Our sewer crews need a tethered pipe inspection crawler: a remote-driven, wheeled vehicle that carries a camera through sewers and storm drains.
Hired machines cost us too much, and we already own the reels and tethers.

1. Work in pipes of 400 to 700 mm bore, with the camera within 25 mm of the pipe's centre. It must look along the pipe and squarely at a joint all the way round.
2. Carry a 0.5 kg laser or sonar probe at the camera.
3. Clear stones 45 mm high between its wheels, drive at 25 m/min or more, and pull 150 N of tether on dry concrete.
4. Run from our reel: 72 V, 490 W at most, through 120 m of 7.5 mm tether. Its two 1.5 mm² cores also carry the data.
5. Be IP68 at 10 m of water, and warn the operator of a leak before water does damage.
6. Go down through 600 mm manhole openings, and travel in a van box of 850 x 280 x 270 mm.
7. Weigh no more than 25 kg. The rope's lifting point must stand a snatch of three times the weight, and the tether connection a pull of 2 kN.
8. Come back on the tether when the power has failed. The operator must see the tether while reversing.
9. Have wheels that come off on site, from outside, without opening any sealed space.
10. We expect to build 100 a year, at a build cost of 6,500 euros each without the reel. We are a small machining shop with tooling money for one small mould, and one fitter assembles each machine.

**Design reasoning**

**1. What the pipe fixes**

In a 400 mm bore, tyres at this track ride on their outer shoulders and hold the axles about 130 mm above the invert. The pipe's centre is then 70 mm above the axles. In a 700 mm bore the axles stand at 111 mm and the centre is 239 mm above them. The camera therefore needs about 170 mm of lift.

Pulling 150 N at a grip of 0.85 takes 18 kg on driven wheels. The mass must lie between 18 and 25 kg.

**2. Four large tyres and two small wheels**

- Tracks need moulded belts, which would use up the mould money. Bought 200 x 50 pneumatic tyres on 4-inch split rims need no tools, and the cost aim settles it. They measure 190 x 52.
- The axles stand 95 mm up and the keel 28 mm below them, which leaves 67 mm of clearance.
- The axles are 135 mm apart, so a third pair of 190 mm tyres would overlap the others. The middle axles carry 80 mm wheels instead. They hang 12 mm below the keel, so a ridge under the machine's middle meets a driven wheel first. Their rubber is the one moulded piece.

**3. Driving three axles from a narrow body**

- Two 32 mm gearmotors side by side need 64 mm, and the well is 50 mm wide. They lie in tandem, since the wheelbase gives the length anyway.
- Each turns its middle axle through a 15:30 bevel pair. With the 66:1 gearhead, 7,070 rpm becomes 53.6 rpm, or 32 m/min.
- One idler between axles would mean gears of 67.5 mm pitch diameter in a tub 61 mm high. Two idlers would reverse the end wheels. Three idlers fit: all nine gears of a side have 27 teeth of module 1.25.
- 150 N at a 95 mm radius takes 7.1 N m a side, against 11 N m rated.
- If one wheel takes the whole 15 N m peak, the tooth force is 15 / 0.0169 = 890 N. That calls for case-hardened 16MnCr5. An idler pin sees twice that force, so it is held in both tub and side cover.
- With the whole weight on one large wheel, the inner axle bearing carries 216 x 49.5 / 17 = 630 N, the teeth add up to 500 N, and a sideways skid at a grip of 0.85 adds 184 x 95 / 17 = 1,030 N. Their sum stays below the static rating of 2.4 kN. The cover bearing carries 845 + 445 + 1,030 = 2,320 N, against about 2.55 kN.

**4. A tub that is also the ballast**

The tub holds about 0.76 litre of metal: 6.4 kg in brass, 2.0 kg in aluminium. With aluminium the crawler would weigh about 17.6 kg and pull 147 N, which is too little. Nickel-plated C360 brass gives the mass low down and machines quickly. The lid is aluminium and takes the heat of the power modules.

**5. Raising the camera and keeping it level**

- A single arm needs a second drive to level the head. A parallelogram of 305 mm links does it by geometry. From 10 to 60 degrees it lifts 305 x (0.866 - 0.174) = 211 mm.
- At 10 degrees, 3.3 kg of carrier, head and probe needs 9.7 N m, and the links add 2.1. Two 150 N gas springs, acting at about 26 mm, return 7.7 N m. About 4 N m is left for a drive that gives 12.
- A single-start worm with a lead angle of 4.8 degrees holds the lift without power. Its 20-tooth wheel sits in a friction clutch that slips at 16 N m, when somebody leans on the head.
- The arms are 5 mm stainless plate. At slip, with both arms sharing the drive's torque, the 12 mm high notched section sees 5.9 N m / 120 mm³ = 49 N/mm². Even twice that at the notch's corner is under half of 304's yield of 205.

**6. Looking at a joint all round**

- A pan-and-tilt head with end stops would have to unwind. This head rolls endlessly on a 12-way slip ring and tilts 90 degrees each way in a fork.
- Roll has 1 N m and tilt 0.5 N m. A probe whose centre lies 80 mm from the tilt axis needs 4.9 x 0.08 = 0.39 N m, which leaves 0.11 N m for the camera's own imbalance and the O-rings' drag.
- Both pinions have a bearing of their own, which spares the small gearheads. Slip clutches in the gearmotors take knocks.
- A small rear camera in the upper lamp bar watches the tether.

**7. Water out, gas in**

Ten metres of water is 1 bar. The wheel, lift and roll shafts have twin-lip seals: one lip faces the water, the other the dry fill gas at 0.5 bar. Tilt and tail, which only swing, have O-rings. The gas also gives the leak warning, through one pressure sensor for the body and one for carrier and head. It pushes the lid up with about 1.2 kN, or 76 N on each of 16 M3 screws.

**8. Power, and coming home without it**

- The cores have 2.8 ohm. The controller must hold the converter to 320 W, a limit that is not in the model yet. With the modem's 4 W that draws 5.8 A at 56 V, so the reel gives 419 W.
- A brake or self-locking gearing in the wheel drive would strand the crawler. There is neither, so the tether can pull the train backwards. The price is that it rolls on a slope when the supply fails. So that it only creeps, and cannot run someone down at a manhole, a relay must then close each wheel motor over a resistor; how much this adds to the hauling pull is to be tested. The model does not have these parts yet: their resistance, a path for their heat, and a supply for the relays that the rolling motors cannot keep alive have to be worked out.
- Downhill, a 10 ohm resistor takes 25.5² / 10 = 65 W of returned power.

**9. Rope and tether**

- A hinged bail takes the rope ahead of the middle axles. A spring lays it back, clear of the folding lift. At 660 N pulled level, each post's M4 screw holds 330 x 16 / 5.5 = 960 N, and even the softest A2 grade yields only at 1.8 kN.
- The tether ends in a tail that swings from upright to level. Its two cores pass through hollow pivots, so no loose cable crosses the hinge.

**10. Making 100 a year**

- Milled: tub, side covers and gland block in brass; lid, brackets, carrier, lamp bars, fork and barrel in 6061.
- Turned: wheel hubs, sleeves, neck, roll shaft, tail knuckle and tail pivots in 303 stainless. The 420 axles are also hardened and ground under their seals.
- Hobbed: drive gears in 16MnCr5, then hardened and ground; head gears in brass, but for the one cut on the stainless tilt axle.
- Laser-cut: lift arms, links and bail in 304; flat gaskets in NBR.
- Bought: motors, bevel gears, worm wheel, bearings, seals, gas springs, tyres, rims, camera and power modules.

**11. Order for one fitter**

1. Press bearings and idler pins into the tub; add gears and axles, then the side covers. Press the axle seals in from outside.
2. Key the bevel wheels onto the middle axles and lower in the motors on their brackets, then the shimmed worm unit and the main board.
3. Build the lid on the bench with clutch, lift shaft, bail, tail and modules. Lead loops let it be plugged in while held above the tub.
4. Build head and carrier apart, then join them by plug and dowel.
5. Fit links and carrier, then wheels. Fill with gas and test for leaks.

In service, one M8 screw frees a large wheel, and the axle seal behind it can then be changed from outside.

**12. Check against the brief**

The wheel motors' relays in section 8 and the probe's mount and lead in point 2 below are still to be worked out. Both hold up the release, as do the rear view in points 1 and 8, the power limit in point 4 and the pricing in point 10.

1. Bore and view: met going forward and standing, missed while reversing in narrow pipes. The camera axis runs from 87 to 298 mm above the axles. In a 400 mm pipe it sits 17 mm above centre, the worst case while the lift is free to suit the bore. For the rear view in point 8 the axis must stand at least 87 + 80 = 167 mm above the axles, which in that pipe is 167 - 70 = 97 mm above centre. This stays open for bores under about 520 mm: either a camera at the stern watches the tether, or such pipes are inspected only on the way in, which the crews have still to be asked.
2. Probe: missed as it stands, since a mount and a lead for it are still missing. The barrel needs a bracket and a sealed outlet for them, and it must be worked out whether the slip ring's 12 ways suffice. The drives should carry its weight with its centre up to 80 mm from the tilt axis; tilt has little to spare and is to be tested.
3. Clearance: met, 55 mm under the middle wheels. Speed: met, 30 m/min on the tyres' shoulders. Pull: met by calculation, 183 N at a grip of 0.85; wet and greasy pipe is to be tested.
4. Supply: missed until the controller limits the power. With every load at its peak the converter alone would take 360 W and bring the reel to 490 W, and the modem's 4 W come on top: 364 W at 52.6 V is 6.92 A, or 498 W. The controller must therefore hold the converter to 320 W by easing off the wheel motors, which costs some peak pull. Flexible cores may have up to 13.3 ohm/km, which makes 3.2 ohm, or 3.5 when warm: 324 W then take 6.65 A, or 479 W, which is to be tested. Data over the same cores: to be tested with all motors running.
5. IP68 and leak warning: to be tested.
6. Manhole: to be tested. With the tail up it is about 660 mm long folded, and 510 mm with the lift at 60 degrees; but the carrier then stands over the bail, and the rope has to lean past it. The angle at which it hangs folded must first be worked out from its centre of mass. Van box: met, about 740 x 246 x 237 mm folded.
7. Mass: 22 kg, an estimate to be weighed. Bail and tail: to be proof-loaded, with the whole path through lid and screws.
8. Hauling without power: to be tested. Keeping it to a creep on a slope: missed, until the relays of section 8 are worked out. Rear view: missed until the controller raises the lift for it, and then to be tested. The tether leaves the level tail 54 mm above the axles. With the lift folded, the line of sight over the bail's tip passes there at 108 - 18 x 299 / 233 = 85 mm, so the bail would hide the first stretch of tether. Before reversing, the controller must therefore raise the lift to at least 80 mm above its folded place, a step it still lacks. The line over the bail then passes at 108 - 98 x 299 / 207 = -34 mm, and the one over the tail's seat at 66 - 140 x 108 / 398 = 28 mm. The upper lamp bar's top is then 223 mm above the axles, under a crown at 270 mm in a 400 mm bore.
9. Wheels: met. One outside screw frees each, M8 or M6, in a blind hole in the axle; the seal stays in the side cover.
10. Cost: not costed. The parts list must be priced for 100 a year against the 6,500 euros before release. Bought tyres, rims and bevel gears, laser-cut links and a single mould serve it.

Weak spots still open: the middle wheels turn at the same rate as the large ones, so they scrub when they touch; what pull this costs on a ridge has to be measured. The clutch's slip torque depends on its grease, so each one is set on the bench; its drift in service must be found, to set when it is checked again.

design.py (build123d, millimetres) builds the pieces and their assembly, and ends with product, the parts list, where each made piece names the folder of its shop programs. Its other words: bodies: what moves as one, the first standing still; joins: how the copies of a body hold; joints: a tree, each at 0 in the pose drawn; stops: copies that meet at the end of a range; loops: pins that close a linkage; couples: gears, screws, belts and cables; rolls: how it runs on the floor; springs: their two ends; cables: drawn only; order: each copy with the way it comes from, and how far; show: about six seconds of the product at work; along: threaded on before the wire is fixed; yearly: how many are made in a year; spec: the ratings, loads, sizes and flows of such a product; drives: what moves each axis; tools: tool points with their payload; tolerances: datums, sizes and fits that matter, by piece. Part 1 of 5:

FILE: design.py
"""Tethered pipe inspection crawler: six-wheel skid steering, parallelogram lift, roll-and-tilt zoom head.

+x is the crawler's left, -y is forward. Body pieces have their origin on the middle axles,
carrier pieces on the roll axis at the carrier's front face, head pieces on the tilt axis.
"""
from functools import cache
from math import acos, asin, atan, atan2, cos, degrees, hypot, pi, radians, sin, tan

from build123d import *


# Fits, gaskets and threads
PRESS, PIN_PRESS, BUSH_PRESS, CAP_PRESS = 0.02, 0.03, 0.05, 0.07
RING_PRESS = 0.01  # K6 seats with a shoulder, which leave the bearings their play
SLIP, RUN, END_FLOAT = 0.02, 0.05, 0.2
GRIND = 0.1  # stock a side on faces that are ground
LEAD_IN = 0.5
GASKET_T, GASKET_GAP = 0.5, 0.4  # flat NBR, squeezed by a fifth
GROOVE, FINE_GROOVE = (2, 1.15), (1.3, 0.75)  # width and depth for O-rings of 1.5 and 1 cord
PITCH = {1.6: 0.35, 2: 0.4, 2.5: 0.45, 3: 0.5, 4: 0.7, 5: 0.8, 6: 1, 8: 1.25, 12: 1.5}
CORE = {1.6: 1.25, 2: 1.6, 2.5: 2.05, 3: 2.5, 4: 3.3, 5: 4.2, 6: 5, 8: 6.8, 12: 10.5}
CLEAR = {1.6: 1.8, 2: 2.4, 2.5: 2.9, 3: 3.4, 4: 4.5, 5: 5.5}
HEAD_ROOM = {1.6: 3.2, 2: 4, 2.5: 4.8, 3: 6, 4: 7.5}
VALVE_THREAD, SEAT_THREAD, PIVOT_THREAD, BAR_THREAD, NECK_THREAD, SHELL_THREAD = 8, 8.2, 8.2, 11.6, 6.5, 4.5  # depths of tapped holes
BEARINGS = B16001, B6903, B7900, B6801, B6803, B6804, B6701, MR106, MR85 = (
    (12, 28, 7), (17, 30, 7), (10, 22, 6), (12, 21, 5), (17, 26, 5), (20, 32, 7), (12, 18, 4), (6, 10, 3), (5, 8, 2))
HK0810 = (8, 12, 10)  # drawn-cup needle bearing
# Each shaft seal has two lips back to back with grease between them: the outer one holds 1 bar of water, the inner one the 0.5 bar of fill gas.
# The axles' tracks are hardened and ground; those of lift and roll, which slide at under 8 mm/s, are ground only.
AXLE_SEAL, LIFT_SEAL, ROLL_SEAL = (17, 28, 7), (12, 18, 4), (22, 28, 4)
PINION_KEY, GEAR_KEY, WHEEL_KEY = (2, 14, 1.2, 1), (4, 12, 2.5, 1.8), (5, 14, 3, 2.3)  # DIN 6885 seats: width, length, depth in shaft and hub

# Wheels
TYRE_D, TYRE_W, TREAD_BLOCKS = 190, 52, 40
AXLE_Z, WHEELBASE, WHEEL_X = TYRE_D / 2, 270, 97
RIM_D, RIM_SEAT_D, RIM_W, RIM_T, RIM_BORE, RIM_PCD = 116, 102, 24, 1.5, 22, 64  # 4-inch split rim
VALVE_R, VALVE_ANGLE, STEM_D, STEM_Z = 24.5, 105, 6, 5.5
HUB_X, HUB_D, HUB_FLANGE_D, HUB_CAP_D, HUB_CAP_T, HUB_PCD, WHEEL_SEAT_D = 61, 34, 52, 40, 3, 31, 15
END_AXLE_X, MID_AXLE_X, WHEEL_KEY_X = WHEEL_X + RIM_T - 0.1, 77.5, 69.5
SMALL_D, SMALL_NOSE_D, SMALL_W, SMALL_SEAT_D, SMALL_DISC_D, SMALL_LUGS = 80, 58, 16, 40, 46, 18

# Tub and lid
TUB_W, NOSE_Y, STERN_Y, KEEL_Z, SEAM_Z, TUB_CHAMFER, KEEL_CHAMFER = 96, -170, 186, -28, 33, 13, 3
NOSE_RECESS_W, NOSE_RECESS_DEPTH = 44, 5
WELL_W, BAY_W, WELL_Y, FLOOR_Z, LEDGE_Z, WELL_R, LEDGE_CHAMFER = 50, 64, (-150, 168), -24, 24, 10.5, 1.5
CORD_D, CORD_W, CORD_Y, CORD_R, CORD_GROOVE = 2, 74, (-157, 172), 12, (2.6, 1.55)
LID_W, LID_Y, FLANGE_Z, DECK_Z, LID_CHAMFER = 82, (-160, 176), 37, 69, 2.5
ROOM_W, ROOM_Y, CEILING_Z, ROOM_R = 70, (-154, 166), 60, 7.5
LIFT_PAD_X, WHEEL_POCKET_X, WHEEL_POCKET_L, WHEEL_ROOF_Z = 30.5, -5, 35, 66.5
LID_SCREW_X = 44.5
LID_SCREWS = [(s * LID_SCREW_X, -140 + 55 * k) for s in (1, -1) for k in range(6)] + [(s * x, y) for x, y in ((33, -165), (43, 181)) for s in (1, -1)]
LID_DOWELS = [(LID_SCREW_X, -112), (-LID_SCREW_X, 108)]
LEDGE_SCREW_X, VALVE_Z = 29, 5
# Bought modules on the lid's ceiling, which takes their heat: plan, place along y, and one of two opposite screws
MODULES, MODULE_T = {"Modem": ((36.8, 57.9), -120, (13.1, 23.6)), "Video server": ((38, 38), 23, (-15, 15)),
                     "Converter": ((57.9, 36.8), 104, (-23.6, 13.1)), "Line filter": ((50, 24), 142, (21, 0))}, 11
# The braking resistor, a TO-247, lies there too, in heat paste: size, place of its screw, and its hole with the distance from the end
RESISTOR, RESISTOR_SCREW, RESISTOR_HOLE, RESISTOR_PITCH = (15.8, 20.7, 5), (25.5, -50), (3.6, 5.3), 10.2
MAIN_BOARD, MAIN_BOARD_Y, MAIN_BOARD_Z, BOARD_T = (66, 148), -54, 35, 1.6  # it leaves the well's front open for the left motor's lead
MAIN_BOARD_HOLES = [(s * LEDGE_SCREW_X, y) for s in (1, -1) for y in (-68, 0, 68)]
# All sockets are on top. Each is of its own kind, but for the two wheel motors', which are wired alike and lie at opposite ends
MAIN_END = MAIN_BOARD[1] / 2
MAIN_PLUGS = {"right": (-17, MAIN_END), "supply": (0, MAIN_END), "lift": (16.5, MAIN_END), "left": (9, -MAIN_END), "lead": (0, 29), "modem": (0, -20), "line": (-8.5, 18), "angle": (-26, 19),
              "resistor": (27.2, -58)}

# Wheel drive
GEAR_M, GEAR_TEETH, GEAR_W, GEAR_X = 1.25, 27, 8, 34.5
GEAR_STEP, GEAR_KEY_X = GEAR_M * GEAR_TEETH, 38
AXLES_Y = [-WHEELBASE / 2, 0, WHEELBASE / 2]
IDLERS_Y = [k * GEAR_STEP for k in (-3, -2, -1, 1, 2, 3)]
POCKET_D, POCKET_X, INNER_BEARING_X, IDLER_HUB, IDLER_PIN_X, IDLER_PIN_L = 38, 33.5, 27, (16, 10.2), 26, 26
COVER_X, COVER_T, COVER_L, COVER_H, BOSS_D, BOSS_H, BOSS_WEB = 44, 4, 328, 46, 38, 16.5, (23, 2)
# Each idler pin is carried at both ends: pressed onto a shoulder in the tub, and a close fit in a rib of the cover, which the pins so locate
COVER_RIB, RIB_BLEND, IDLER_SEAT, IDLER_VENT_D, REAM_SHORT = (14, 10), 7.5, 8.3, 4.2, 0.6
IDLER_SEAT_D, SEAT_POSITION = HK0810[0] + 0.03, 0.03  # the cover's seats, and the zone in which each seat of tub and cover lies
IDLER_X = (POCKET_X + COVER_X) / 2
AXLE_SEAL_X, TRACK_END_X = COVER_X + B6903[2] + BOSS_WEB[1], HUB_X - 0.8
SIDE_CORD_R, SIDE_CORD_WAIST, SIDE_SEAL, SIDE_GROOVE = 20.6, 4.5, 1.5, (2.3, 1.2)
COVER_SCREWS = [((k + 0.5) * GEAR_STEP, s * 18.5) for k in range(-4, 4) for s in (1, -1)] + [(160, 0), (-160, 0)]
BEVEL_M, BEVEL_TEETH, BEVEL_FACE, BEVEL_FRONT_X, BEVEL_KEY_X, PINION_NOSE, PINION_KEY_Y = 1.5, (15, 30), 7.5, 13.5, 20.5, 16, 24
MOTOR_X, MOTOR_Y, MOTOR_D, MOTOR_L, MOTOR_PCD, MOTOR_PILOT = 7, 37, 32, 99, 26, 19
BRACKET_T, BRACKET_WEB, BRACKET_SCREWS, EAR_T = 12.5, 3.7, (3, 9.5), 5

# Lift
LINK_L, LINK_ANGLE, LIFT_LOW, LIFT_HIGH = 305, 51, 10, 60
LINK_PIVOT, PIVOT_STEP = (41, 28), (22, 21)
ARM_PIVOT = (LINK_PIVOT[0] + PIVOT_STEP[0], LINK_PIVOT[1] + PIVOT_STEP[1])
LINK_X, LINK_T, LINK_W, ARM_W, ARM_NOTCH = 54, 5, 20, 24, (80, 222)
ARM_PIN, LINK_PIN, STRUT_X, STRUT_EYE = (232, -5), (50, 8), 47.5, (10, 5)
PIVOT_D, BUSH_D, SLEEVE_D, SLEEVE_FOOT, SQUARE = 8, 10, 11, (14, 4), 9
SHAFT_SQUARE, FLAT_PLACE = SQUARE - 0.03, 0.015  # each flat lies within this of its place
PIN_D = PIVOT_D - 2 * RUN  # a bush closes when it is pressed in
SHOULDER_X, SLEEVE_END_X = LINK_X - 0.3, LINK_X + LINK_T + 1.1
LINK_REST = (LINK_PIVOT[0] - (LINK_W + PIN_D) / 2 / sin(radians(LIFT_LOW)), LINK_PIVOT[1])  # the folded links lie on pins here
ARM_HEEL = 20
ARM_STOP = (ARM_PIVOT[0] - ((LINK_W + PIN_D) / 2 - PIVOT_STEP[1] * cos(radians(LIFT_HIGH))) / sin(radians(LIFT_HIGH)), LINK_PIVOT[1])  # the raised arms' heels meet pins here
ARM_SEAT_D, LIFT_BEARING_X = 11.4, 30
# The worm wheel is a full, throated one, so that it stays in mesh however far the clutch slips
WORM_M, WORM_D, WORM_BACKLASH, WHEEL_TEETH, WHEEL_D, WHEEL_W, HOB_D = 1.5, 18, 0.08, 20, 34, 11, 19
WORM_X, WORM_Z, WORM_SPAN, WORM_THREAD, WORM_NECK = 10, ARM_PIVOT[1] - (WORM_D + WORM_M * WHEEL_TEETH) / 2, 30, 20, 13
WORM_LEAD_ANGLE = degrees(atan(WORM_M / WORM_D))
WORM_STUB, TANG, LIFT_MOTOR_SIZE, LIFT_MOTOR_PCD, LIFT_MOTOR_PILOT, LIFT_MOTOR_WEB = (9.5, 5.5), (4, 5), (22, (30, 58, 64)), 17, 10, 3.5
WORM_PLATE_T, WORM_CHEEK_R, EAR_SCREW, EAR_DOWEL, WORM_DOWEL = (10.5, 16), 13.5, 3, 7.7, (3, 10)  # dowels in the ears take the worm's 1070 N of thrust
WORM_SHIM = (16, 21.9, 0.5)  # behind the front bearing; picked from 0.1 to 0.9 in steps of 0.05 to the gap measured on the dowels, for a preload of up to 0.05
CLIP_X, CLIP_D, CLIP_T, CLIP_W, CLIP_REACH = -8, 8, 1, 8, 10  # a P-clip on each worm plate holds the leads clear of worm and clutch
# Overload clutch: two nested disc springs clamp the wheel between the hub's flange and a plate on its flats, at a mean radius of 11.6. It is greased and set on the bench to slip at 16 N m,
# which takes 5.8 to 8.6 kN at a friction of 0.12 to 0.08: the discs are then 0.25 to 0.38 down, and would give 16 kN flat
CLUTCH_D, CLUTCH_BODY_D, CLUTCH_SEAT_D, CLUTCH_FLATS, CLUTCH_T, CLUTCH_FLANGE_T, CLUTCH_RIM = 29, 18, 16, 14.4, 3.5, 4.5, (32, 1)
DISC_D, DISC_BORE, DISC_T, DISC_CONE = 31.5, 16.3, 2, 0.4  # a disc's cone is 0.75 when free
CLUTCH_NUT, CLUTCH_PITCH, CLUTCH_PIN, CLUTCH_PIN_X = (28, 6), 1.5, 4, -14
CLUTCH_END, CLUTCH_X = LIFT_BEARING_X - END_FLOAT / 2, WORM_X + WHEEL_W / 2
DISC_X, CLUTCH_NUT_X = CLUTCH_X + CLUTCH_T, CLUTCH_X + CLUTCH_T + 2 * DISC_T + DISC_CONE
# A sensor on the lid's ceiling reads a ring magnet on the hub, behind the clutch: the lift's angle needs no homing and outlasts a slip
MAGNET, MAGNET_X, SENSOR_GAP, SENSOR_SIZE, SENSOR_FLANGE, SENSOR_SCREWS = (15, 20, 4), -24, 1.5, (8, 6.5, 16), (21.5, 3), (11, 18)
SENSOR_Y = ARM_PIVOT[0] - MAGNET[1] / 2 - SENSOR_GAP

# Deck fittings and tail
BAIL_Y, BAIL_Z, BAIL_T, BAIL_W, BAIL_ARM, BAIL_EYE, POST_X, POST_D, BAIL_PIN = -100, 85, 8, 81, 7, 93, 27.5, 11, (5, 16)
# A torsion spring lays the bail back from any angle, clear of the folded carrier: 110 N mm lying forward, against 62 of its weight
SPRING_WIRE, SPRING_D, SPRING_TURNS, SPRING_PITCH, SPRING_LEAN, SPRING_HOOK, SPRING_PRELOAD, SPRING_PIN_L = 1, 8, 12, 1.1, 35, (2, 15.5), 20, 35
SPRING_ARBOR_D, SPRING_PIN_HEAD = 6, (9, 1.5)  # the coil is captive between the pin's head and the post
SPRING_PIN_STEP = SPRING_PIN_L - (BAIL_W - POST_D) / 2 + POST_X
BLOCK_Y, BLOCK_W, BLOCK_H, GLAND_Z, BLOCK_WAY, BLOCK_SCREW_X = -21, 24, 26, 12, 15, 8
TAIL_Y, TAIL_Z, TAIL_D, TAIL_FLATS, KNUCKLE_H, TAIL_H = 196, 54, 26, 20, 40, 108
SEAT_W, SEAT_EARS, SEAT_R, SEAT_LOW, TAIL_WAY_X = 54, 80, 12, -16, 19
TAIL_PIVOT_D, TAIL_PIVOT_NECK, TAIL_STEP_X = 12, 14, 15.5
SEAT_WAY_D = 6.2  # clear of the core bushes, which the lid holds
SEAT_SCREWS = [(s * 35.5, z) for s in (1, -1) for z in (5, -9)]
PLUG_RINGS, NECK_RING_X, PLUG_PCD, TAIL_THREAD = (7.5, 13), 24.5, 19, 20
PIVOT_PLUG, PIVOT_FLANGE_T, TAP_LEAD = (8, 6), 2.5, 1.6
TETHER_D, TETHER_CORE_D = 7.5, 2.2

# Carrier and lamps
CARRIER_W, CARRIER_L, CARRIER_Z, CARRIER_PIVOT = 64, 44, (-41, 23), (15, -6)
CARRIER_PIVOTS = [CARRIER_PIVOT, (CARRIER_PIVOT[0] + PIVOT_STEP[0], CARRIER_PIVOT[1] + PIVOT_STEP[1])]
CAVITY_W, CAVITY_Z, CAVITY_R, PLATE_Y, PLATE_T, GEAR_ROOM_Y, HOUSING_FLOOR_Y = 38, (-34, 19), 5.5, 17, 3, 9, 66
LAMP_W, LAMP_H, LAMP_PITCH, UPPER_L, LOWER_L, CAP_T, LENS_D = 86, 32, 27, 47, 27, 10, 22
UPPER_SEAM = (0.4, 3)  # the seam round the upper bar's back is a step
LAMP_POCKET, LAMP_BOARD, LAMP_WAY, LAMP_WAY_D, LAMP_GRIP = (73, 18, 9), (71, 17), (-7, 21.5), 6, 19.7
LAMP_BAND, LAMP_TAB_R, LAMP_GASKET_T, LAMP_REBATE = 3, 2.8, 1, 0.8  # a narrow band of 50 Shore A in a rebate: the cap seats on the metal inside it
GLASS, GLASS_SEAT, RETAINER_BORE, CORNER_GLAND = (24, 2), (24.2, 5.8), 20.4, 1.4  # a ring behind each glass presses an O-ring into the corner of its seat
LAMP_BOARD_Z = -LAMP_POCKET[2]  # the board lies in heat paste on the anodised floor, which with the solder mask insulates its 12 V
LAMP_SCREWS = [(s * LAMP_PITCH / 2, t * 12.5) for s in (1, -1) for t in (1, -1)]
UPPER_SCREW, LOWER_SCREW, SCREW_SINK = (25.5, 26), (24, 16), 4.5
HOUSING_SIDE = [(62, -41), (102, -21), (102, -1), (70, 22.5)]
HOUSING_SCREWS, HOUSING_GRIP = [(s * 25.5, z) for s in (1, -1) for z in (5, -33)], 9.6
LEAD_Y, LEAD_Z, CHANNEL_W, CHANNEL_ROOF_Z, HOUSING_VALVE = 72, -25, 36, -10, (55, -14)  # the channel takes the gland's spanner
REAR_CAMERA = (12, 20)  # in the upper bar's back, from where it looks over lead and bail when the lift is folded
# The head board stands on three posts in the carrier's mouth with its sockets aft, in the open while the housing is off. Places on it are seen from behind
HEAD_BOARD_GAP, BOARD_POST, POST_STUD, HEAD_BOARD_HOLES = 0.5, (5, 25), 6, [(14.5, 14.5), (-14.5, 14.5), (14.5, -29.5)]
MOTOR_NOTCH, RING_NOTCH, LAMP_NOTCH = (-1, -11.5), (4, 0), (4.5, 3)
HEAD_PLUGS = {"lead": (14, -15.5), "roll": (-12, -7.5), "ring": (-3.4, 13), "rear": (7.5, 7), "upper": (14.4, 7), "lower": (7.5, -29.5)}

# Roll axis
NECK_D, NECK_L, COLLAR_LINE, COLLAR_END = 42, 24, 31, 51
NECK_PILOT, NECK_PCD, NECK_RING_D, NECK_SEAT_Y, ROLL_BEARINGS = 28, 33.5, 40, 4.5, (-2.6, 12)
# The seal goes in from the front, onto a web. From the bearing's shoulder a cone of 25 degrees leads its lips onto the track
ROLL_SEAL_Z, NECK_WEB_D, ROLL_SHOULDER_D, SEAL_CONE_L = NECK_L - 0.5 - ROLL_SEAL[2], 23, 19.6, 2.6
# The fill gas passes the slip ring's rotor by two holes in the shaft, and the head's socket and plug by two cavities that are left open
ROLL_BORE, VENT_D, VENT_R, VENT_Z, INSERT_VENT = 8, 2, 6.25, -6, (1.5, 3)
ROLL_M, ROLL_TEETH, ROLL_GEAR_Y, ROLL_GEAR_W, ROLL_FLAT, ROLL_MOTOR_ANGLE = 0.8, (18, 38), 9.5, 5, 7.5, -65
ROLL_CENTRES, ROLL_BACK = ROLL_M * sum(ROLL_TEETH) / 2, -ROLL_GEAR_Y - ROLL_GEAR_W - 2.1
ROLL_HUB_L = ROLL_GEAR_Y - GEAR_ROOM_Y + MR106[2]
ROLL_MOTOR = (ROLL_CENTRES * cos(radians(ROLL_MOTOR_ANGLE)), ROLL_CENTRES * sin(radians(ROLL_MOTOR_ANGLE)))
PLATE_SCREWS, RING_SCREW_X, ROLL_MOTOR_PCD = [(-4, -26.5), (-12.5, -19.5)], 8.7, 10
SPIGOT_D, SPIGOT_L, COLLAR_SCREW, SMALL_SHAFT = 30, 14, 4, (3, 1)
SPIGOT_NOSE, SPIGOT_RING, FORK_BORE = (27, 7), 2.5, 18  # the O-ring sits on a thinner nose, which passes clear of the set screws' holes
HEAD_SOCKET, HEAD_PLUG, PLUG_NOSE, HEAD_DOWEL, HEAD_DOWEL_R = (16, 8), (20, 6), (11, 4), (3, 12), 18  # the head plugs in, clocked by a dowel
TILT_HEADER = (8, 3, 3)  # on the plug's back, for the tilt motor's lead
COLLAR_FLOOR = COLLAR_END - SPIGOT_L - 0.5

# Head
TILT, TILT_LIMIT = 20, 90
FORK_D, FORK_BACK, FORK_FRONT, FORK_W, FORK_GAP, FORK_POCKET, ARM_H, ARM_NOSE_R = 82, 57, 30.5, 61, 47, (54, 40.5), 55, 19
FORK_RIBS, BARREL_RIBS = [-51.5 + 4.5 * k for k in range(4)], [-19 + 6 * k for k in range(6)]
SHELL_T, SHELL_R, PAD_T, ROUND_CAP_D, ROUND_CAP_T, OPENING_D = 7, 5, 0.5, 35, 1.5, 28
SHELL_SCREWS, SHELL_GRIP = [(u, s * v) for u, v in ((-52.5, 20), (-38, 23)) for s in (1, -1)], 4.3
CAP_X = FORK_W / 2 + SHELL_T + PAD_T  # the round cap's screw clamps the cover to the fork, through the idler's post
POST_THREAD, POST_PITCH, POST_DEPTH, POST_RELIEF = 6, 0.5, 4.5, 1.3
CASE_DEPTH, CASE_RADII, CASE_LAND, WIRE_SLOT, CAP_SPIGOT, CAP_WASHER = 4, (6.1, 18.3, 10.5), 1.45, (12, 4.9), 3, (3.6, 7.5, 1)
TILT_M, TILT_TEETH, TILT_GEAR_X, TILT_GEAR_W, TILT_MOTOR_X, TILT_MOTOR_PCD = 0.5, (20, 68, 36), 31.3, 3, 27, 9
TILT_IDLER = TILT_M * (TILT_TEETH[1] + TILT_TEETH[2]) / 2
TILT_PINION = TILT_IDLER + TILT_M * (TILT_TEETH[0] + TILT_TEETH[1]) / 2
CASE_CENTRES = (-TILT_PINION, -TILT_IDLER, 0)
TILT_HUB_L = FORK_W / 2 + CASE_DEPTH + MR85[2] - TILT_GEAR_X - TILT_GEAR_W
BARREL_D, BARREL_FLATS, BARREL_BACK, BEZEL_Z, BARREL_FRONT, HEAD_FRONT = 60, 46, 26, 27, 37, 46
BEZEL_THREAD, BEZEL_SEAT, BEZEL_RELIEF_Z, LIGHT_D, HOOD_D, WINDOW, APERTURE_D = 54, 55, 37.5, 50, 33, (25, 3), 22
LIGHT_FRONT, HOOD_FRONT, LIGHT_SLOTS = 45.5, 46.5, (2, 0.8)
# Light ring, hood and window go in from behind, each on an O-ring and against a lip; barrel and spacer back them against the water
LIP, LIGHT_Z, LIGHT_LIP_Z, HOOD_LIP_Z, WINDOW_Z, FRONT_RING_Z = 1, 40, 44.5, 44, 42, 42
WINDOW_RING_Z, SPACER_FOOT_D, SPACER_FLANGE_D, SPACER_BORE = WINDOW_Z + WINDOW[1] / 2, 23.6, 28, 21
CAMERA_ROOM, CAMERA_PLATE_Z, CAMERA_PLATE_T, RECESS_D, STUB_D, STUB_SCREW_X, STUB_FLAT = (33, 38), 32, 2, 49, 10, 19, 4.4
CAMERA_FLOOR, STUB_SCREW_SINK, STUB_RING_X = 4 - BARREL_BACK, 19, 21.85
RING_SCREWS, MODULE_SCREWS, RING_BOARD, RING_WAY, RING_WAY_D = [(19.8, 7), (-19.8, -7)], [(0, 14), (0, -14)], (48.4, 33), (15, -3), 2.8

X, Y, Z = Vector(1, 0, 0), Vector(0, 1, 0), Vector(0, 0, 1)
SIDES = (1, -1)
CUT = Mode.SUBTRACT


# ---------------------------------------------------------------- features

def polar(r, angle):
    return r * cos(radians(angle)), r * sin(radians(angle))


def circle_of(d, count, first=0):
    return [polar(d / 2, first + 360 * k / count) for k in range(count)]


def frame(origin, z_dir, x_dir=None):
    return Plane(origin=origin, z_dir=z_dir, x_dir=x_dir).location


def revolved(profile, mode=Mode.ADD, arc=360):
    """Turns a profile of (diameter, z) points about Z."""
    with BuildSketch(Plane.XZ, mode=Mode.PRIVATE) as section:
        Polygon(*[(d / 2, z) for d, z in profile], align=None)
    return revolve(section.sketch, Axis.Z, arc, mode=mode)


def sunk(places, way, profile):
    """Holes with a profile of (diameter, depth) points; way points out of the face."""
    points = [(0, 0, -profile[0][1]), *((d / 2, 0, -depth) for d, depth in profile)]
    if profile[-1][0]:
        points.append((0, 0, -profile[-1][1]))
    tool = Solid.revolve(Face(Wire.make_polygon(points)), 360, Axis.Z)
    with Locations(*[frame(p, way) for p in places]):
        add(tool, mode=CUT)


def bored(places, way, d, depth, lead_in=0.0):
    sunk(places, way, [(d + 2 * lead_in, 0), (d, lead_in), (d, depth)] if lead_in else [(d, 0), (d, depth)])


def drill_point(d):
    return d / 2 / tan(radians(59))


def drilled(places, way, d, depth):
    sunk(places, way, [(d, 0), (d, depth), (0, depth + drill_point(d))])


def tapped(places, way, m, depth):
    """A blind thread, drilled two pitches deeper."""
    floor = depth + 2 * PITCH[m]
    sunk(places, way, [(m, 0), (m, depth), (CORE[m], depth), (CORE[m], floor), (0, floor + drill_point(CORE[m]))])


def counterbored(places, way, m, sink, depth):
    sunk(places, way, [(HEAD_ROOM[m], 0), (HEAD_ROOM[m], sink), (CLEAR[m], sink), (CLEAR[m], depth)])


def block(xs, ys, zs, mode=Mode.ADD):
    with Locations((min(xs), min(ys), min(zs))):
        Box(abs(xs[1] - xs[0]), abs(ys[1] - ys[0]), abs(zs[1] - zs[0]), align=Align.MIN, mode=mode)


def rounded_block(width, ys, zs, r, mode=Mode.ADD):
    with BuildSketch(Plane.XY.offset(zs[0]), mode=Mode.PRIVATE) as plan:
        with Locations((0, sum(ys) / 2)):
            RectangleRounded(width, ys[1] - ys[0], r)
    extrude(plan.sketch, zs[1] - zs[0], mode=mode)


def keyseat(shaft_d, z, key):
    """A round-ended seat on the +X side of a shaft, cut through any collar that it reaches."""
    with BuildSketch(Plane((shaft_d / 2 - key[2], 0, z), x_dir=Z, z_dir=X), mode=Mode.PRIVATE) as slot:
        SlotOverall(key[1], key[0])
    extrude(slot.sketch, shaft_d, mode=CUT)


def keyway(bore, zs, key):
    block((0, bore / 2 + key[3]), (-key[0] / 2, key[0] / 2), zs, CUT)


def ring_groove(d, z, width, depth):
    revolved([(d + 1, z - width / 2), (d - 2 * depth, z - width / 2), (d - 2 * depth, z + width / 2), (d + 1, z + width / 2)], CUT)


def coves(d, zs, tool_d, depth):
    with Locations(*[(0, 0, z) for z in zs]):
        Torus(d / 2 - depth + tool_d / 2, tool_d / 2, mode=CUT)


def half_tooth(m, teeth, r, backlash):
    """Half the angle that an involute tooth of 20 degrees spans at radius r."""
    involute = lambda a: tan(a) - a
    base = m * teeth / 2 * cos(radians(20))
    return degrees((pi * m / 2 - backlash) / (m * teeth) + involute(radians(20)) - involute(acos(min(base / r, 1))))


def backlash(m):
    return round(0.08 * m + 0.02, 2)


def toothed(m, teeth):
    """The outline of a spur gear, with a tooth on +X."""
    root, tip = m * (teeth / 2 - 1.25), m * (teeth / 2 + 1)
    start = max(root, m * teeth / 2 * cos(radians(20)))
    flank = [(r, half_tooth(m, teeth, r, backlash(m))) for r in (start, (start + tip) / 2, tip)]
    edges = []
    for k in range(teeth):
        at = lambda r, a: polar(r, 360 * k / teeth + a)
        foot = flank[0][1]
        edges += [Edge.make_three_point_arc(*[at(r, s * a) for r, a in flank]) for s in SIDES]
        edges += [Edge.make_line(at(root, s * foot), at(start, s * foot)) for s in SIDES if start > root]
        edges.append(Edge.make_three_point_arc(at(tip, -flank[2][1]), at(tip, 0), at(tip, flank[2][1])))
        edges.append(Edge.make_three_point_arc(at(root, foot), at(root, 180 / teeth), at(root, 360 / teeth - foot)))
    return Face(Wire(edges))


def gear_teeth(m, teeth, z, width):
    extrude(Pos(0, 0, z) * toothed(m, teeth), width, dir=Z)


def meshing(turn, teeth, toward, mate_teeth):
    """The turn of a mate that lies in direction toward from a gear with that turn."""
    return toward + 180 + 180 / mate_teeth + (toward - turn) * teeth / mate_teeth


def flat_piece(sketch, thickness):
    with BuildPart() as p:
        extrude(sketch, thickness, dir=Z)
    return p.part


def cord_groove(path, z, width, depth):
    """A seal's groove in the face at z; path(grow) gives its middle line, moved outward by grow."""
    extrude(Plane.XY.offset(z) * (path(width / 2) - path(-width / 2)), depth, dir=Z, mode=CUT)


def cord(path, d):
    """An O-ring as it lies in its groove."""
    with BuildPart() as p:
        line = path.faces()[0].outer_wire()
        with BuildSketch(Plane(line @ 0, z_dir=line % 0)):
            Circle(d / 2)
        sweep(path=line)
    return p.part


# ---------------------------------------------------------------- body

def body_plan():
    with BuildSketch() as plan:
        with Locations((0, (NOSE_Y + STERN_Y) / 2)):
            RectangleRounded(TUB_W, STERN_Y - NOSE_Y, 3)
    return plan.sketch


def nose_recess():
    half, back = NOSE_RECESS_W / 2, NOSE_Y + NOSE_RECESS_DEPTH
    with BuildSketch() as recess:
        Polygon((-half - 2 * NOSE_RECESS_DEPTH, NOSE_Y - NOSE_RECESS_DEPTH), (half + 2 * NOSE_RECESS_DEPTH, NOSE_Y - NOSE_RECESS_DEPTH), (half, back), (-half, back), align=None)
        fillet(recess.vertices().group_by(Axis.Y)[-1], 7.5)  # the cutter's radius
    return recess.sketch


def gear_pocket():
    with BuildSketch() as pocket:
        with Locations(*[(y, 0) for y in AXLES_Y + IDLERS_Y]):
            Circle(POCKET_D / 2)
    return pocket.sketch


def cord_path(grow=0.0):
    with BuildSketch() as path:
        with Locations((0, sum(CORD_Y) / 2)):
            RectangleRounded(CORD_W + 2 * grow, CORD_Y[1] - CORD_Y[0] + 2 * grow, CORD_R + grow)
    return path.sketch


def side_cord_path(grow=0.0):
    with BuildSketch() as path:
        with Locations(*[(y, 0) for y in AXLES_Y + IDLERS_Y]):
            Circle(SIDE_CORD_R + grow)
        fillet([v for v in path.vertices() if abs(v.Y) > 1], SIDE_CORD_WAIST - grow)
    return path.sketch


def on_worm_plates(depth):
    """The place along y in each worm plate that lies depth behind its inner face."""
    return [ARM_PIVOT[0] + s * (WORM_SPAN / 2 + depth) for s in (-1, 1)]


def worm_dowels():
    return [(s * LEDGE_SCREW_X, y) for y in on_worm_plates(EAR_DOWEL) for s in SIDES]


def clips_y():
    return [on_worm_plates(thickness / 2)[k] for k, thickness in enumerate(WORM_PLATE_T)]


def module_screws():
    return [(s * x, at + s * y) for plan, at, (x, y) in MODULES.values() for s in SIDES]


def sensor_screws():
    return [(MAGNET_X, SENSOR_Y - y) for y in SENSOR_SCREWS]


def dowel_holes(places, way, d, depth):
    pilot = round(d - 0.2, 1)
    sunk(places, way, [(d, 0), (d, depth), (pilot, depth), (pilot, depth + 0.6), (0, depth + 0.6 + drill_point(pilot))])


def pin_seats(places, way, d, depth):
    """Reamed holes with a lead-in and a flat floor."""
    pilot = round(d - 0.2, 1)
    sunk(places, way, [(d + 0.6, 0), (d, 0.3), (d, depth - REAM_SHORT), (pilot, depth - REAM_SHORT), (pilot, depth)])


def ledge_screws():
    return [(s * LEDGE_SCREW_X, y) for y in (*(t * (MOTOR_Y - BRACKET_T + z) for t in SIDES for z in BRACKET_SCREWS), *on_worm_plates(EAR_SCREW)) for s in SIDES]


def make_tub():
    with BuildPart() as p:
        extrude(Plane.XY.offset(KEEL_Z) * body_plan(), SEAM_Z - KEEL_Z)
        with BuildSketch(Plane.YZ):
            for y, way in ((NOSE_Y, 1), (STERN_Y, -1)):
                Polygon(*[(y, KEEL_Z), (y + way * TUB_CHAMFER, KEEL_Z), (y, KEEL_Z + TUB_CHAMFER)][::way], align=None)
        extrude(amount=TUB_W, both=True, mode=CUT)
        with BuildSketch(Plane.XZ):
            for s in SIDES:
                Polygon(*[(s * TUB_W / 2, KEEL_Z), (s * TUB_W / 2, KEEL_Z + KEEL_CHAMFER), (s * (TUB_W / 2 - KEEL_CHAMFER), KEEL_Z)][::s], align=None)
        extrude(amount=STERN_Y, both=True, mode=CUT)
        extrude(nose_recess(), SEAM_Z, mode=CUT)
        # motor well, board bay and the lid's seal groove
        rounded_block(WELL_W, (WELL_Y[0] + 3, WELL_Y[1] - 3), (FLOOR_Z, SEAM_Z), WELL_R, CUT)
        rounded_block(BAY_W, WELL_Y, (LEDGE_Z, SEAM_Z), WELL_R, CUT)
        ledge = p.faces().filter_by(Plane.XY).filter_by_position(Axis.Z, LEDGE_Z, LEDGE_Z)[0]
        chamfer(ledge.inner_wires()[0].edges(), LEDGE_CHAMFER)
        cord_groove(cord_path, SEAM_Z, CORD_GROOVE[0], -CORD_GROOVE[1])
        # gear pockets under the side covers; each side has axles and pins of its own
        for s in SIDES:
            wall = Plane((0, 0, 0), x_dir=Y * s, z_dir=X * s)
            with BuildSketch(wall.offset(COVER_X)):
                SlotOverall(COVER_L + 0.4, COVER_H + 0.4)
            extrude(amount=COVER_T, mode=CUT)
            extrude(wall.offset(POCKET_X) * gear_pocket(), COVER_X - POCKET_X, mode=CUT)
            axles = [(s * POCKET_X, y, 0) for y in AXLES_Y]
            bored(axles, X * s, B16001[1] - RING_PRESS, POCKET_X - INNER_BEARING_X, LEAD_IN)
            bored(axles, X * s, 21, POCKET_X - WELL_W / 2 + 1)
            idlers = [(s * POCKET_X, y, 0) for y in IDLERS_Y]
            pin_seats(idlers, X * s, HK0810[0] - PRESS, POCKET_X - IDLER_PIN_X)
            bored(idlers, X * s, IDLER_VENT_D, POCKET_X - WELL_W / 2)
            tapped([(s * COVER_X, y, z) for y, z in COVER_SCREWS], X * s, 4, 7.2)
            tapped([(s * TUB_W / 2, *at) for at in (LINK_PIVOT, LINK_REST, ARM_STOP)], X * s, 5, 9.2)
        tapped([(x, y, SEAM_Z) for x, y in LID_SCREWS], Z, 3, 7)
        tapped([(x, y, LEDGE_Z) for x, y in ledge_screws() + [(x, y + MAIN_BOARD_Y) for x, y in MAIN_BOARD_HOLES]], Z, 3, 8.5)
        dowel_holes([(x, y, SEAM_Z) for x, y in LID_DOWELS], Z, 4 - PRESS, 6)
        dowel_holes([(x, y, LEDGE_Z) for x, y in worm_dowels()], Z, WORM_DOWEL[0] - PRESS, WORM_DOWEL[1] - EAR_T)
        tapped([(0, STERN_Y, VALVE_Z)], Y, 8, VALVE_THREAD)
        bored([(0, STERN_Y, VALVE_Z)], Y, 3, STERN_Y - WELL_Y[1] + 3)
    return p.part


def make_lid():
    pad = 28
    with BuildPart() as p:
        rounded_block(LID_W, LID_Y, (FLANGE_Z, DECK_Z), 3)
        chamfer(p.edges().group_by(Axis.Z)[-1], LID_CHAMFER)
        extrude(Plane.XY.offset(SEAM_Z) * (body_plan() - nose_recess()), FLANGE_Z - SEAM_Z)
        # the room inside, with pads for the lift bearings and a pocket for the worm wheel and its clutch
        with BuildSketch(Plane.XY.offset(SEAM_Z)) as room:
            with Locations((0, sum(ROOM_Y) / 2)):
                Rectangle(ROOM_W, ROOM_Y[1] - ROOM_Y[0])
            for s in SIDES:
                rise = ROOM_W / 2 - LIFT_PAD_X
                corners = [(ROOM_W / 2, -pad / 2 - 2 * rise), (ROOM_W / 2, pad / 2 + 2 * rise), (ROOM_W / 2 - rise, pad / 2), (ROOM_W / 2 - rise, -pad / 2)]
                Polygon(*[(s * x, ARM_PIVOT[0] + y) for x, y in corners][::s], align=None, mode=CUT)
            fillet(room.vertices(), ROOM_R)
        extrude(amount=CEILING_Z - SEAM_Z, mode=CUT)
        with BuildSketch(Plane.XY.offset(CEILING_Z)):
            with Locations(((WHEEL_POCKET_X + LIFT_PAD_X) / 2, ARM_PIVOT[0])):
                RectangleRounded(LIFT_PAD_X - WHEEL_POCKET_X, WHEEL_POCKET_L, ROOM_R)
        extrude(amount=WHEEL_ROOF_Z - CEILING_Z, mode=CUT)
        for s in SIDES:
            bored([(s * LID_W / 2, *ARM_PIVOT)], X * s, B6801[1], LID_W / 2, LEAD_IN)
        bored([(x, y, FLANGE_Z) for x, y in LID_SCREWS], Z, CLEAR[3], FLANGE_Z - SEAM_Z)
        bored([(x, y, FLANGE_Z) for x, y in LID_DOWELS], Z, 4.1, FLANGE_Z - SEAM_Z)
        tapped([(x, y, CEILING_Z) for x, y in module_screws() + sensor_screws() + [RESISTOR_SCREW]], -Z, 3, 6)
        # bail posts, gland block and tail
        deck = DECK_Z - CEILING_Z
        sunk([(s * POST_X, BAIL_Y, DECK_Z) for s in SIDES], Z, [(8, 0), (8, GROOVE[1]), (CLEAR[4], GROOVE[1]), (CLEAR[4], deck)])
        bored([(0, BLOCK_Y + BLOCK_WAY, DECK_Z)], Z, 9, deck)
        bored([(s * BLOCK_SCREW_X, BLOCK_Y + BLOCK_WAY, DECK_Z) for s in SIDES], Z, CLEAR[3], deck)
        bored([(s * TAIL_WAY_X, LID_Y[1], TAIL_Z) for s in SIDES], Y, 6, LID_Y[1] - ROOM_Y[1])
        tapped([(x, LID_Y[1], TAIL_Z + z) for x, z in SEAT_SCREWS], Y, 4, SEAT_THREAD)
    return p.part


def make_side_cover():
    with BuildPart() as p:
        with BuildSketch():
            SlotOverall(COVER_L, COVER_H)
        extrude(amount=COVER_T)
        with Locations(*[(y, 0, 0) for y in AXLES_Y]):
            Cylinder(BOSS_D / 2, BOSS_H, align=(Align.CENTER, Align.CENTER, Align.MIN))
        chamfer(p.edges().group_by(Axis.Z)[-1], 1)
        with BuildSketch() as rib:
            Rectangle(WHEELBASE, COVER_RIB[0])
            with Locations(*[(y, 0) for y in AXLES_Y]):
                Circle(BOSS_D / 2)
            fillet([v for v in rib.vertices() if abs(abs(v.Y) - COVER_RIB[0] / 2) < 0.01], RIB_BLEND)
        extrude(amount=COVER_RIB[1])
        pin_seats([(y, 0, 0) for y in IDLERS_Y], -Z, IDLER_SEAT_D, IDLER_SEAT)
        cord_groove(side_cord_path, 0, *SIDE_GROOVE)
        axles = [(y, 0, 0) for y in AXLES_Y]
        bored(axles, -Z, B6903[1] - RING_PRESS, B6903[2], LEAD_IN)
        bored(axles, -Z, BOSS_WEB[0], BOSS_H)
        bored([(y, 0, BOSS_H) for y in AXLES_Y], Z, AXLE_SEAL[1], COVER_X + BOSS_H - AXLE_SEAL_X, LEAD_IN)
        bored([(y, z, 0) for y, z in COVER_SCREWS], -Z, CLEAR[4], COVER_T)
    return p.part


def make_side_seal():
    """Cut to the groove's shape, so that it lies there in grease without strain."""
    return flat_piece(side_cord_path(SIDE_SEAL / 2) - side_cord_path(-SIDE_SEAL / 2), SIDE_SEAL)


# ---------------------------------------------------------------- wheel drive

def axle(inner_x, outer_x, screw, middle):
    journal, track, seat = B16001[0], B6903[0], WHEEL_SEAT_D - SLIP
    collar = GEAR_X + GEAR_W
    with BuildPart() as p:
        revolved([(0, inner_x), (journal - 1, inner_x), (journal, inner_x + LEAD_IN), (journal, collar), (20, collar), (20, COVER_X - END_FLOAT), (track, COVER_X - END_FLOAT),
                  (track, TRACK_END_X), (track - 0.4, HUB_X), (seat, HUB_X), (seat, outer_x - LEAD_IN), (seat - 1, outer_x), (0, outer_x)])
        tapped([(0, 0, outer_x)], Z, screw, 2 * screw)
        keyseat(journal, GEAR_KEY_X, GEAR_KEY)
        keyseat(WHEEL_SEAT_D, WHEEL_KEY_X, WHEEL_KEY)
        if middle:
            keyseat(journal, BEVEL_KEY_X, GEAR_KEY)
            ring_groove(journal, BEVEL_FRONT_X - 0.55, 1.1, 0.25)  # DIN 471
    return p.part


def make_end_axle():
    return axle(INNER_BEARING_X, END_AXLE_X, 8, False)


def make_middle_axle():
    return axle(BEVEL_FRONT_X - 2.5, MID_AXLE_X, 6, True)


def hard_keyway():
    """A keyway for a hardened gear: deeper than the key needs, for round corners."""
    with BuildSketch() as way:
        Rectangle(B16001[0] / 2 + 2, GEAR_KEY[0], align=(Align.MIN, Align.CENTER))
        fillet(way.vertices().group_by(Axis.X)[-1], 0.5)
    return way.sketch


def make_axle_gear():
    bore, hub = B16001[0] + SLIP, INNER_BEARING_X + B16001[2] - GEAR_X
    with BuildPart() as p:
        gear_teeth(GEAR_M, GEAR_TEETH, 0, GEAR_W)
        revolved([(0, hub), (19, hub), (19, 0), (0, 0)])
        revolved([(0, hub), (bore, hub), (bore, GEAR_W - LEAD_IN), (bore + 1, GEAR_W), (0, GEAR_W)], CUT)
        extrude(hard_keyway(), GEAR_W, both=True, mode=CUT)
    return p.part


def make_idler_gear():
    seat, (low, high) = HK0810[1] - RING_PRESS, (IDLER_X - GEAR_X - s * IDLER_HUB[1] / 2 for s in SIDES)
    with BuildPart() as p:
        gear_teeth(GEAR_M, GEAR_TEETH, 0, GEAR_W)
        revolved([(0, low), (IDLER_HUB[0], low), (IDLER_HUB[0], high), (0, high)])
        bored([(0, 0, high)], Z, seat, IDLER_HUB[1], LEAD_IN)
    return p.part


def bevel_teeth(teeth, mate, first):
    """Straight bevel teeth about Z with their apex at the origin. Gives the root cone's toe and heel."""
    cone, reach = atan2(teeth, mate), BEVEL_M * hypot(teeth, mate) / 2
    virtual, toe = teeth / cos(cone), 1 - BEVEL_FACE / reach
    pitch_r = BEVEL_M * virtual / 2
    point = lambda h, t: Vector(reach * sin(cone) + h * cos(cone), t, reach * cos(cone) - h * sin(cone))
    flank = [polar(r, half_tooth(BEVEL_M, virtual, r, 0.15)) for r in (pitch_r + BEVEL_M * k for k in (-1.6, -0.5, 0, 0.45, 0.9))]
    heel = [point(h - pitch_r, t) for h, t in flank] + [point(h - pitch_r, -t) for h, t in flank[::-1]]
    tooth = Solid.make_loft([Wire.make_polygon(heel), Wire.make_polygon([v * toe for v in heel])], ruled=True)
    root = point(-1.25 * BEVEL_M, 0)
    return [Rot(0, 0, first + 360 * k / teeth) * tooth for k in range(teeth)], (2 * root.X * toe, root.Z * toe), (2 * root.X, root.Z)


def make_bevel_wheel():
    teeth, toe, heel = bevel_teeth(BEVEL_TEETH[1], BEVEL_TEETH[0], 0)
    bore, front, back = B16001[0] + SLIP, BEVEL_FRONT_X - MOTOR_X, INNER_BEARING_X - MOTOR_X
    with BuildPart() as p:
        revolved([(bore, front), (19, front), (19, toe[1]), toe, heel, (heel[0], 15), (19, back - 3), (19, back), (bore, back)])
        add(teeth)
        keyway(B16001[0], (front, back), GEAR_KEY)
    return p.part


def make_bevel_pinion():
    teeth, toe, heel = bevel_teeth(*BEVEL_TEETH, 180 / BEVEL_TEETH[0])
    bore, shoulder = 8 + SLIP, MOTOR_Y - BRACKET_T
    back = shoulder + B6804[2]
    with BuildPart() as p:
        revolved([(bore, PINION_NOSE), (12, PINION_NOSE), (12, toe[1]), toe, heel, (heel[0], shoulder - 0.8), (22, shoulder - 0.8), (22, shoulder), (B6804[0], shoulder), (B6804[0], back - LEAD_IN),
                  (B6804[0] - 1, back), (bore, back)])
        add(teeth)
        keyway(8, (PINION_NOSE, back), PINION_KEY)
    return p.part


def gearmotor(d, lengths, pilot, shaft_d, pcd, count, m, first=0):
    """The case of a gearmotor: gearhead, motor and encoder behind its face."""
    gearhead, motor, encoder = lengths
    with BuildPart() as p:
        revolved([(0, -encoder), (d - 3, -encoder), (d - 3, -motor), (d - 1, -motor), (d - 1, -gearhead), (d, -gearhead), (d, 0), (pilot, 0), (pilot, 1.2),
                  (shaft_d + RUN, 1.2), (shaft_d + RUN, -5.95), (shaft_d + 2.1, -5.95), (shaft_d + 2.1, -8.05), (0, -8.05)])
        bored([(x, y, 0) for x, y in circle_of(pcd, count, first)], Z, m, 2 * m)
    return p.part


def motor_shaft(d, length, flat=0):
    with BuildPart() as p:
        revolved([(0, -8), (d + 2, -8), (d + 2, -6), (d, -6), (d, length - 0.3), (d - 0.6, length), (0, length)])
        if flat:
            block((d / 2 - 0.5, d), (-d, d), (length - flat, length), CUT)
    return p.part


def make_lift_motor_shaft():
    length = WORM_PLATE_T[1] - B7900[2] - WORM_STUB[1] + TANG[1] - 0.5
    with BuildPart() as p:
        add(motor_shaft(6, length))
        for s in SIDES:
            block((s * TANG[0] / 2, s * 6), (-6, 6), (length - TANG[1], length), CUT)
    return p.part


def make_drive_shaft():
    length = MOTOR_Y - PINION_NOSE
    with BuildPart() as p:
        add(motor_shaft(8, length))
        keyseat(8, MOTOR_Y - PINION_KEY_Y, PINION_KEY)
        tapped([(0, 0, length)], Z, 3, 6.5)
    return p.part


def hanger(body):
    """The outline of a plate that hangs between the tub's ledges."""
    with BuildSketch() as outline:
        with Locations((0, LEDGE_Z + EAR_T / 2)):
            Rectangle(BAY_W - 0.4, EAR_T)
        with Locations((0, LEDGE_Z)):
            Rectangle(WELL_W - 0.2, 2 * EAR_T)
        add(body)
        fillet([v for v in outline.vertices() if LEDGE_Z - 0.01 < v.Y < LEDGE_Z + EAR_T + 0.01 and abs(v.X) < LEDGE_SCREW_X or abs(v.Y - LEDGE_Z + EAR_T) < 0.01 and abs(v.X) < WELL_W / 2 - 1], 2.5)
    return outline.sketch


def ear_holes(*zs):
    bored([(s * LEDGE_SCREW_X, LEDGE_Z + EAR_T, z) for s in SIDES for z in zs], Y, CLEAR[3], EAR_T + 2)


def make_motor_bracket():
    with BuildSketch() as web:
        with Locations((0, 3.5)):
            RectangleRounded(WELL_W - 0.2, 2 * LEDGE_Z - 1, 3)
    face, sink = [(MOTOR_X, 0, 0)], BRACKET_T - BRACKET_WEB
    with BuildPart() as p:
        extrude(hanger(web.sketch), BRACKET_T)
        # the pinion's bearing takes the tooth force off the gearhead, and covers the motor screws
        bored(face, -Z, B6804[1] - RING_PRESS, B6804[2], LEAD_IN)
        bored(face, -Z, 26, B6804[2] + 0.5)
        bored([(MOTOR_X, 0, BRACKET_T)], Z, MOTOR_PILOT + RUN, BRACKET_T, 0.3)
        sunk([(MOTOR_X + x, y, 0) for x, y in circle_of(MOTOR_PCD, 4, 45)], -Z, [(5.9, 0), (5.9, sink), (CLEAR[3], sink), (CLEAR[3], BRACKET_T)])
        ear_holes(*BRACKET_SCREWS)
    return p.part

# ---------------------------------------------------------------- wheels

def make_tyre():
    r, half = TYRE_D / 2, TYRE_W / 2
    seat, flange = RIM_SEAT_D / 2, RIM_W - RIM_T
    with BuildPart() as p:
        with BuildSketch(Plane.XZ):
            with BuildLine():
                Polyline((RIM_D / 2 + 1, flange), (seat + 3, flange - 0.6), (seat, flange - 4), (seat, 4 - flange), (seat + 3, 0.6 - flange), (RIM_D / 2 + 1, -flange))
                for s in SIDES:
                    ThreePointArc((RIM_D / 2 + 1, s * flange), (r - 22, s * half), (r - 9, s * (half - 4)))
                ThreePointArc((r - 9, half - 4), (r - 3.5, 0), (r - 9, 4 - half))
            make_face()
            with Locations((r - 24, 0)):
                Ellipse(16, half - 6, mode=CUT)  # the inner tube's air
        revolve(axis=Axis.Z)
        revolved([(2 * r - 9, -2), (2 * r, -1.5), (2 * r, 1.5), (2 * r - 9, 2)])
        rows = [[(2 * r - 10, 3.5), (2 * r - 0.4, 4), (2 * r - 2.4, 11), (2 * r - 12, 11.5)],
                [(2 * r - 13, 13.5), (2 * r - 3.6, 14), (2 * r - 10, half - 3.5), (2 * r - 22, half - 1.5), (2 * r - 25, half - 5)]]
        pitch = 360 / TREAD_BLOCKS
        blocks = []
        for s in SIDES:
            for row, profile in enumerate(rows):
                one = revolved([(d, s * z) for d, z in profile], Mode.PRIVATE, 0.6 * pitch)
                blocks += [Rot(0, 0, pitch * (k + row / 2 + s / 4)) * one for k in range(TREAD_BLOCKS)]
        add(blocks)
    return p.part


def hub_screws():
    return circle_of(HUB_PCD, 4, 45)


def make_rim_half():
    seat, edge = RIM_SEAT_D / 2, RIM_D / 2
    with BuildPart() as p:
        with BuildSketch(Plane.XZ) as section:
            Polygon((RIM_BORE / 2, 0), (42, 0), (seat, 9), (seat, RIM_W - RIM_T), (edge, RIM_W - RIM_T), (edge, RIM_W), (seat - RIM_T, RIM_W),
                    (seat - RIM_T, 9.6), (41.4, RIM_T), (RIM_BORE / 2, RIM_T), align=None)
            near = lambda *points: [v for v in section.vertices() if any(hypot(v.X - x, v.Y - y) < 0.01 for x, y in points)]
            fillet(near((42, 0), (seat, 9), (seat - RIM_T, RIM_W)), 5.5)
            fillet(near((41.4, RIM_T), (seat - RIM_T, 9.6), (seat, RIM_W - RIM_T)), 4)
        revolve(axis=Axis.Z)
        bored([(x, y, RIM_T) for x, y in circle_of(RIM_PCD, 4, 45)], Z, CLEAR[5], RIM_T)
        bored([(x, y, RIM_T) for x, y in hub_screws()], Z, CLEAR[4], RIM_T)
        bored([(*polar(seat + 1, VALVE_ANGLE), STEM_Z)], (*polar(1, VALVE_ANGLE), 0), STEM_D, 12)
    return p.part


def make_tyre_valve():
    """The inner tube's angled valve: it leaves the rim's well, runs in along the web and turns outward."""
    foot, cap = RIM_SEAT_D / 2 - 0.1, 13
    with BuildPart() as p:
        with BuildLine(Plane.XZ) as stem:
            FilletPolyline((foot, STEM_Z), (VALVE_R, STEM_Z), (VALVE_R, cap), radius=4.5)
        with BuildSketch(Plane((foot, 0, STEM_Z), z_dir=X)):
            Circle(STEM_D / 2)
        sweep(path=stem.line)
        with Locations((VALVE_R, 0, cap)):
            Cylinder(4, 10, align=(Align.CENTER, Align.CENTER, Align.MIN))
        chamfer(p.edges().group_by(Axis.Z)[-1], 0.8)
    return p.part


def make_wheel_hub():
    face, spigot = WHEEL_X - RIM_T - HUB_X, RIM_BORE - 0.1
    end = face + 2 * RIM_T - 0.2
    with BuildPart() as p:
        revolved([(WHEEL_SEAT_D + 0.6, 0), (HUB_D - 1, 0), (HUB_D, 0.5), (HUB_D, 12), (HUB_FLANGE_D, face - 6), (HUB_FLANGE_D, face - 0.5), (HUB_FLANGE_D - 1, face), (spigot, face),
                  (spigot, end - 0.3), (spigot - 0.6, end), (WHEEL_SEAT_D, end), (WHEEL_SEAT_D, 0.3)])
        keyway(WHEEL_SEAT_D, (0, end), WHEEL_KEY)
        tapped([(x, y, face) for x, y in hub_screws()], Z, 4, 7.5)
    return p.part


def make_hub_cap():
    with BuildPart() as p:
        revolved([(8.5, 0), (HUB_CAP_D, 0), (HUB_CAP_D, HUB_CAP_T - 0.5), (HUB_CAP_D - 1, HUB_CAP_T), (8.5, HUB_CAP_T)])
        bored([(x, y, HUB_CAP_T) for x, y in hub_screws()], Z, CLEAR[4], HUB_CAP_T)
    return p.part


def make_small_hub():
    end, seat = MID_AXLE_X - HUB_X, SMALL_SEAT_D - 0.1
    with BuildPart() as p:
        revolved([(WHEEL_SEAT_D + 0.6, 0), (seat - 1, 0), (seat, LEAD_IN), (seat, SMALL_W), (SMALL_DISC_D, SMALL_W), (SMALL_DISC_D, SMALL_W + 2), (SMALL_DISC_D - 2, SMALL_W + 3),
                  (21, SMALL_W + 3), (21, end), (WHEEL_SEAT_D, end), (WHEEL_SEAT_D, 0.3)])
        keyway(WHEEL_SEAT_D, (0, end), WHEEL_KEY)
    return p.part


def make_small_tyre():
    tread = 7
    with BuildPart() as p:
        revolved([(SMALL_SEAT_D, 0), (SMALL_D - tread, 0), (SMALL_D - tread - 0.4, 5), (SMALL_NOSE_D - tread, SMALL_W), (SMALL_SEAT_D + 0.6, SMALL_W)])
        lug = revolved([(SMALL_SEAT_D + 6, 0), (SMALL_D, 0), (SMALL_D - 0.4, 6), (SMALL_NOSE_D, SMALL_W), (SMALL_SEAT_D + 6, SMALL_W)], Mode.PRIVATE, 220 / SMALL_LUGS)
        with PolarLocations(0, SMALL_LUGS):
            add(lug)
    return p.part


# ---------------------------------------------------------------- lift

def worm_gap(d):
    return pi * WORM_M / 2 + WORM_BACKLASH + (d - WORM_D) * tan(radians(20))
